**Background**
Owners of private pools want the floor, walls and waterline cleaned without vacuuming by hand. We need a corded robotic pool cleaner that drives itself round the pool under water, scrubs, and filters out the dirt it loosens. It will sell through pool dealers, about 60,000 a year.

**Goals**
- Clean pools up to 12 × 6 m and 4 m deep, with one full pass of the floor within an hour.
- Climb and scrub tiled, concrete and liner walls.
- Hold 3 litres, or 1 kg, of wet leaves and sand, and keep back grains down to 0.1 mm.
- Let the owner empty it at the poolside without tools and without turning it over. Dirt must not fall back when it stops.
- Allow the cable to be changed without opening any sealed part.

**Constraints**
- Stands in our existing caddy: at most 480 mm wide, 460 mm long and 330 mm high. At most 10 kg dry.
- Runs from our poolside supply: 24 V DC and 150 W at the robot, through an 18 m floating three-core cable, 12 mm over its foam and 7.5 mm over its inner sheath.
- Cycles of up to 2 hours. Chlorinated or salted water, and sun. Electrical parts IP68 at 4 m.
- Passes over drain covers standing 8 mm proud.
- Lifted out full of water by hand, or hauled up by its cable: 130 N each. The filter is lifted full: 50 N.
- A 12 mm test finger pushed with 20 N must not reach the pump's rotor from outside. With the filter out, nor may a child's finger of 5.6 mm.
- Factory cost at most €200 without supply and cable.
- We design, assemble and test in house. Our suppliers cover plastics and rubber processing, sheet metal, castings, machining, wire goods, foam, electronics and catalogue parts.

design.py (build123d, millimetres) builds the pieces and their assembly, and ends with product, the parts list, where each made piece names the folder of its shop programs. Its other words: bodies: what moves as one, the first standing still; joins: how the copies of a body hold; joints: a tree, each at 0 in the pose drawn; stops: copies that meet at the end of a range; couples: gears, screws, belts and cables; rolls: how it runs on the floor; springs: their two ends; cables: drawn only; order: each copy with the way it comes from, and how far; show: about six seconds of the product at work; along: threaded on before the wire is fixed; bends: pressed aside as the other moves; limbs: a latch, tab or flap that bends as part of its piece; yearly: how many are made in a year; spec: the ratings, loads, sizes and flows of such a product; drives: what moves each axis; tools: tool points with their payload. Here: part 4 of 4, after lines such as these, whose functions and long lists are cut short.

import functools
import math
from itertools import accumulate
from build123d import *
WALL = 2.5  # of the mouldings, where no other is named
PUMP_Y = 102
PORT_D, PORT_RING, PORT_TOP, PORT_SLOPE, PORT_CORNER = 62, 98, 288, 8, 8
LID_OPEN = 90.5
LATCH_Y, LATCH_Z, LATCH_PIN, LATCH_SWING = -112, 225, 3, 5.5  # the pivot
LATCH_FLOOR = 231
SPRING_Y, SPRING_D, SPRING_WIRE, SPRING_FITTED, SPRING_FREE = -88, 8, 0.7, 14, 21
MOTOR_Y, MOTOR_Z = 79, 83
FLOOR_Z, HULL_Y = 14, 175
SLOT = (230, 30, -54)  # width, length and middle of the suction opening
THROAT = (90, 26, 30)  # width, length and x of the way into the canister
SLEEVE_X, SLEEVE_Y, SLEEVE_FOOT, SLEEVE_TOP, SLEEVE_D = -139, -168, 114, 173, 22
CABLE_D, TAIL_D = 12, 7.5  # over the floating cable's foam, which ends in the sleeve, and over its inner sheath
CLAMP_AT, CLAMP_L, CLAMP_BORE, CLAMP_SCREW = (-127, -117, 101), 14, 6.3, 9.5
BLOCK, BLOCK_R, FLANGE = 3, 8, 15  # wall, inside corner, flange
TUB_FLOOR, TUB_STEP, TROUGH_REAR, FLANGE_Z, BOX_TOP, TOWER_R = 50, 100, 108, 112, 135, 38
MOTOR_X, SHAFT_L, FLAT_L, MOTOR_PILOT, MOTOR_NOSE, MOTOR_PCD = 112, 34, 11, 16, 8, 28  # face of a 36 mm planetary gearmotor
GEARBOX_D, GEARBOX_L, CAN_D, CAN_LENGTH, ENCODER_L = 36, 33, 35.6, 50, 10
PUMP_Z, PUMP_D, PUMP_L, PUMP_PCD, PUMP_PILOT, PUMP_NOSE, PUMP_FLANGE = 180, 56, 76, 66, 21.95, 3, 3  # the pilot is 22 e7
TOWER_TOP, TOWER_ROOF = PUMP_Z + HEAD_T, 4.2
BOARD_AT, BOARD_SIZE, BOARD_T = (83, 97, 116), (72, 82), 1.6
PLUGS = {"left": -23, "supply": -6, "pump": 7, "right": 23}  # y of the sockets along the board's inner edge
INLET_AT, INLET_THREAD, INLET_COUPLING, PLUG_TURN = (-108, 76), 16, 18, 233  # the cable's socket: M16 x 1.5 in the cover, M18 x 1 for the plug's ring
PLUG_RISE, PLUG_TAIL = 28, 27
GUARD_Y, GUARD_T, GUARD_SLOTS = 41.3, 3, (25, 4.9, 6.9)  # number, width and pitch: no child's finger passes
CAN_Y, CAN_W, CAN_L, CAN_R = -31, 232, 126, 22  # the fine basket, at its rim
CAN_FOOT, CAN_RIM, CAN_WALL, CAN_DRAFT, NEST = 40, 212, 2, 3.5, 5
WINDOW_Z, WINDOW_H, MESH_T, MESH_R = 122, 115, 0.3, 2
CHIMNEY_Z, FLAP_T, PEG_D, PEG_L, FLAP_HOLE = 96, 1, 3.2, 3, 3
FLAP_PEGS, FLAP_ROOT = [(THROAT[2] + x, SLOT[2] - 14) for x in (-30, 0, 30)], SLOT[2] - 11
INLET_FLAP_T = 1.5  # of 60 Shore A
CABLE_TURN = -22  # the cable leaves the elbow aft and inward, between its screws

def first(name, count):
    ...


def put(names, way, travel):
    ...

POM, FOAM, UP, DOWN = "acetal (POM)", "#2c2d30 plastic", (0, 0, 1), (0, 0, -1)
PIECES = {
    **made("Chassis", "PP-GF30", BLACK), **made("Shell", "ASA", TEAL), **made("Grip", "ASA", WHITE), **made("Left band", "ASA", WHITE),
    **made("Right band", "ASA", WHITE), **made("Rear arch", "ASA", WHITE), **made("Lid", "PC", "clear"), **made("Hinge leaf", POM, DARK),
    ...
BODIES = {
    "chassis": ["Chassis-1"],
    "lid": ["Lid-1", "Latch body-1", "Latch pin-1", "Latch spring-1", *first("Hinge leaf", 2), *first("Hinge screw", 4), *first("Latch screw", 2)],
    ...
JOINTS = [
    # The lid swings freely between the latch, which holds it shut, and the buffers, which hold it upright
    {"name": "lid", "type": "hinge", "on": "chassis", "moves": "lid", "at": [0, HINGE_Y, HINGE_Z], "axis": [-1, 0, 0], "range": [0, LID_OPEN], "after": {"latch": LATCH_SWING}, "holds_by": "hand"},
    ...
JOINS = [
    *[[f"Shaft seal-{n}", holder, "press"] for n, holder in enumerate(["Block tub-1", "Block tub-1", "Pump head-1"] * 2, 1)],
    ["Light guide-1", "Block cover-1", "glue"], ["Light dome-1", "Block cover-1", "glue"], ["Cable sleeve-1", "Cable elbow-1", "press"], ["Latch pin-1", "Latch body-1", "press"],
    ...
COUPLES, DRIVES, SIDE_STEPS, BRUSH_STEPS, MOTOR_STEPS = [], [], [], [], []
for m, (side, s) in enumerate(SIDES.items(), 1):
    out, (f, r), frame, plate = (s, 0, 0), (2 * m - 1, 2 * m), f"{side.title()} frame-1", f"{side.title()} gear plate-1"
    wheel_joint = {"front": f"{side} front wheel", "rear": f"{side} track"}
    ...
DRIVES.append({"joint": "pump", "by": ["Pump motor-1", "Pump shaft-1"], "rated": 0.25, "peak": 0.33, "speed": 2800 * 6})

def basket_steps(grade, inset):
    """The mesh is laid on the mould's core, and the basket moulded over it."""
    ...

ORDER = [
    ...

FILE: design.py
    {"group": "canister", "steps": [
        *basket_steps("fine", 0), {"group": "coarse filter", "steps": [*basket_steps("coarse", NEST), put("Inlet flap-1", UP, 130), put("Flap strip-3", UP, 130)]}, put("@coarse filter", UP, 170),
        {"group": "canister top", "steps": [{"put": ["Canister top-1"]}, put("Canister handle-1", UP, 25), put(first("Handle screw", 2), DOWN, 40)]}, put("@canister top", UP, 20)]},
    put("@canister", UP, 250),
    {"group": "lid", "steps": [
        {"put": ["Lid-1"]}, put(first("Hinge leaf", 2), DOWN, 100), put(first("Hinge screw", 4), DOWN, 100),
        {"group": "latch", "steps": [
            {"put": ["Latch lever-1"]}, put("Button-1", (0, -1, 0), 40), put(first("Button screw", 2), (0, 1, 0), 30),
            {"group": "latch body", "steps": [{"put": ["Latch body-1"]}, put("Latch spring-1", UP, 20)]}, put("@latch body", (0, 1, 0), 50), put("Latch pin-1", (1, 0, 0), 85)]},
        put("@latch", DOWN, 90), put(first("Latch screw", 2), DOWN, 70)]},
    {"put": ["@lid"], "path": [[0, -2.2, 0.25], [0, -4.3, 1.25], [0, 0, 110]]},  # pushed aft, its knuckles click over the pins
]


def lead(d, finish, *points):
    return {"d": d, "finish": finish, "through": [["chassis", list(at), list(way)] for at, way in points]}


PLUG_X, PLUG_Z, PLUG_IN = BOARD_AT[0] - BOARD_SIZE[0] / 2, BOARD_AT[2] + BOARD_T + 4, 8
PLUG_Y = {name: BOARD_AT[1] + y for name, y in PLUGS.items()}
AFT, LEFT, RIGHT = (0, 1, 0), (1, 0, 0), (-1, 0, 0)
SOCKET_AT = MOTOR_X - GEARBOX_L - CAN_LENGTH - ENCODER_L + 3.75, MOTOR_Y - 19.5
PLUG_WAY = (math.cos(math.radians(PLUG_TURN)), math.sin(math.radians(PLUG_TURN)), 0)
PLUG_END = (INLET_AT[0] + PLUG_TAIL * PLUG_WAY[0], INLET_AT[1] + PLUG_TAIL * PLUG_WAY[1], BOX_TOP + BLOCK + PLUG_RISE)
ELBOW_WAY = (-math.sin(math.radians(CABLE_TURN)), math.cos(math.radians(CABLE_TURN)), 0)
BEND, BEND_TOP = 3 * TAIL_D, 122
# Supply: 26 V from the isolated poolside box, which its stop key switches off; it trips and stays off when it has been at its limit of 6.3 A for a second,
# or when the controller reports a fault. The 18 m cable (plus, minus, data; 1.5 mm2) leaves 24 V at the block's socket and at J1. In its foam of 12 mm
# it weighs 106 g a metre and displaces 113, so it floats; it is drawn only from the sleeve's mouth inward
# Pump motor, 3.8 A, on copper that bears the box's 6.3 A: switch Q1 with shunt and amplifier U8, two leads from J2. Its own driver limits its current and its heat.
# Rail +24M, behind F1 of 2.5 A. Left and right gearmotor: H-bridges U4 and U5, which limit them to 1 A to spare the gears; six-core leads from J3 and J4 with the Hall encoders.
# Rail +24L, behind F2 of 0.5 A, for the filter light D3 and the regulators. Rail +3V3, 0.1 A, from U1, for controller, gyroscope U3 and encoders. Rail +5V, 5 mA, from U6, for the gate driver U7.
CABLES = [
    lead(CABLE_D, "black rubber", ((SLEEVE_X, SLEEVE_Y, SLEEVE_TOP - 7), DOWN), ((SLEEVE_X, SLEEVE_Y, BEND_TOP + 4), DOWN)),
    lead(TAIL_D, "black rubber", ((SLEEVE_X, SLEEVE_Y, BEND_TOP + 4), DOWN), ((SLEEVE_X, SLEEVE_Y, BEND_TOP), DOWN), ((SLEEVE_X + BEND * ELBOW_WAY[0], SLEEVE_Y + BEND * ELBOW_WAY[1], BEND_TOP - BEND), ELBOW_WAY),
         ((CLAMP_AT[0], CLAMP_AT[1] - CLAMP_L / 2, CLAMP_AT[2]), AFT), ((CLAMP_AT[0], CLAMP_AT[1] + CLAMP_L / 2, CLAMP_AT[2]), AFT), ((-128, -76, 108), (0, 1, 0.3)), ((-129, 14, 160), (0, 1, 0.3)),
         ((-130, 38, 165), (0, 1, 0.1)), (PLUG_END, [-v for v in PLUG_WAY])),
    # The leads of socket and pump are long enough to be plugged in before the board is fitted
    lead(5, "grey rubber", ((*INLET_AT, BOX_TOP + BLOCK - 10), DOWN), ((INLET_AT[0] + 16, INLET_AT[1], 112), LEFT), ((-55, 66, 118), (1, -0.3, 0.3)), ((0, 60, 127), LEFT), ((27, 72, 125), (0.4, 1, -0.1)),
         ((PLUG_X, PLUG_Y["supply"], PLUG_Z), LEFT), ((PLUG_X + PLUG_IN, PLUG_Y["supply"], PLUG_Z), LEFT)),
    *[lead(2, f"{colour} rubber", ((-PUMP_D / 2 - 3, PUMP_Y, PUMP_Z - 53 + s), RIGHT), ((-44, PUMP_Y + 14, 128 + s), AFT), ((-24, 136, 129 + s), LEFT), ((12, 137, 129 + s), LEFT),
           ((33 + s, 117 + s, 126 + s), (0.2, -1, -0.2)), ((PLUG_X, PLUG_Y["pump"] + s, PLUG_Z), LEFT), ((PLUG_X + PLUG_IN, PLUG_Y["pump"] + s, PLUG_Z), LEFT)) for colour, s in (("red", -2), ("black", 2))],
    lead(2.4, "black rubber", ((SOCKET_AT[0], SOCKET_AT[1], MOTOR_Z), (0, -1, 0.6)), ((SOCKET_AT[0], 54, 96), UP), ((40, 55, 106), LEFT), ((84, 55, 106), LEFT),
         ((96, 67, 106), AFT), ((84, 79, 106), RIGHT), ((47, 79, 106), RIGHT), ((38, 76, 114), UP), ((PLUG_X, PLUG_Y["left"], PLUG_Z), LEFT)),  # a loop, to lift the cover and unplug it
    lead(2.4, "black rubber", ((-SOCKET_AT[0], SOCKET_AT[1], MOTOR_Z), (0, -1, 0.6)), ((-SOCKET_AT[0], 54, 98), UP), ((-32, 80, 112), (-0.3, 1, 0)), ((-30, 122, 114), (0.5, 1, 0)), ((0, 135, 118), LEFT), ((PLUG_X, PLUG_Y["right"], PLUG_Z), LEFT)),
]

product = {
    "name": "Robotic pool cleaner",
    "yearly": 60000,
    "pieces": PIECES,
    "bodies": BODIES,
    "joins": JOINS,
    "joints": JOINTS,
    "couples": COUPLES,
    "drives": DRIVES,
    "springs": [{"copy": "Latch spring-1", "from": ["lid", [0, SPRING_Y, LATCH_FLOOR + WALL]], "to": ["latch", [0, SPRING_Y, LATCH_FLOOR + WALL + SPRING_FITTED]]}],
    "stops": [
        {"joint": "lid", "at": LID_OPEN, "between": ["Lid-1", "Hood-1"]},
        {"joint": "latch", "at": 0, "between": ["Latch lever-1", "Latch body-1"]},
        {"joint": "latch", "at": LATCH_SWING, "between": ["Latch lever-1", "Latch body-1"]},
        {"joint": "canister", "at": 0, "between": ["Canister top-1", "Filter housing-1"]},
    ],
    "bends": [[f"Lid buffer-{n}", "Lid-1"] for n in (1, 2)],
    "limbs": [{"name": "flap", "of": "Inlet flap-1", "box": [[THROAT[2] - 50, FLAP_ROOT, CHIMNEY_Z - 1], [THROAT[2] + 50, SLOT[2] + 20, CHIMNEY_Z + 2]],
               "at": [THROAT[2], FLAP_ROOT, CHIMNEY_Z + INLET_FLAP_T], "axis": [1, 0, 0], "range": [0, 70]}],
    "tools": [{"on": "Coarse basket-1", "at": [0, CAN_Y, WINDOW_Z], "payload_kg": 1}],  # wet leaves and sand
    "rolls": {"along": [0, -1, 0], "wheels": [["left track", "Wheel-2"], ["right track", "Wheel-4"]]},
    "cables": CABLES,
    "order": ORDER,
    "show": [
        {"move": {"roll": 360, "pump": 2160, "flap": 70}, "seconds": 2.4, "steady": True},
        {"move": {"latch": LATCH_SWING, "flap": 0}, "seconds": 0.3},
        {"move": {"lid": LID_OPEN}, "seconds": 0.9},
        {"move": {"canister": 200}, "seconds": 0.9},
        {"move": {"canister": 0}, "seconds": 0.7},
        {"move": {"lid": 0}, "seconds": 0.7},
        {"move": {"latch": 0}, "seconds": 0.2},
    ],
    "spec": {
        "size": [430, 400, 300], "grams": 8000, "volts": 24, "watts": 150, "ip": 68,  # the rating is the motor block's, at 4 m; all else floods
        "loads": [{"on": "Grip-1", "newtons": 130, "way": list(UP)}, {"on": "Canister handle-1", "newtons": 50, "way": list(UP)},  # lifted full of water
                  {"on": "Cable elbow-1", "newtons": 130, "way": list(UP)}],  # hauled up by its cable
        "flows": [
            {"of": "water", "bar": 0.1, "in": [0, SLOT[2], FLOOR_Z + 2], "out": [0, CAN_Y, WINDOW_Z + 30], "open": {"flap": 70}, "shut": {"flap": 0}, "bore": 18},
            {"of": "water", "bar": 0.1, "in": [0, GUARD_Y + 10, TOWER_TOP - 14], "out": [20, PUMP_Y + 6, PORT_TOP - 4], "bore": 3},
        ],
    },
}
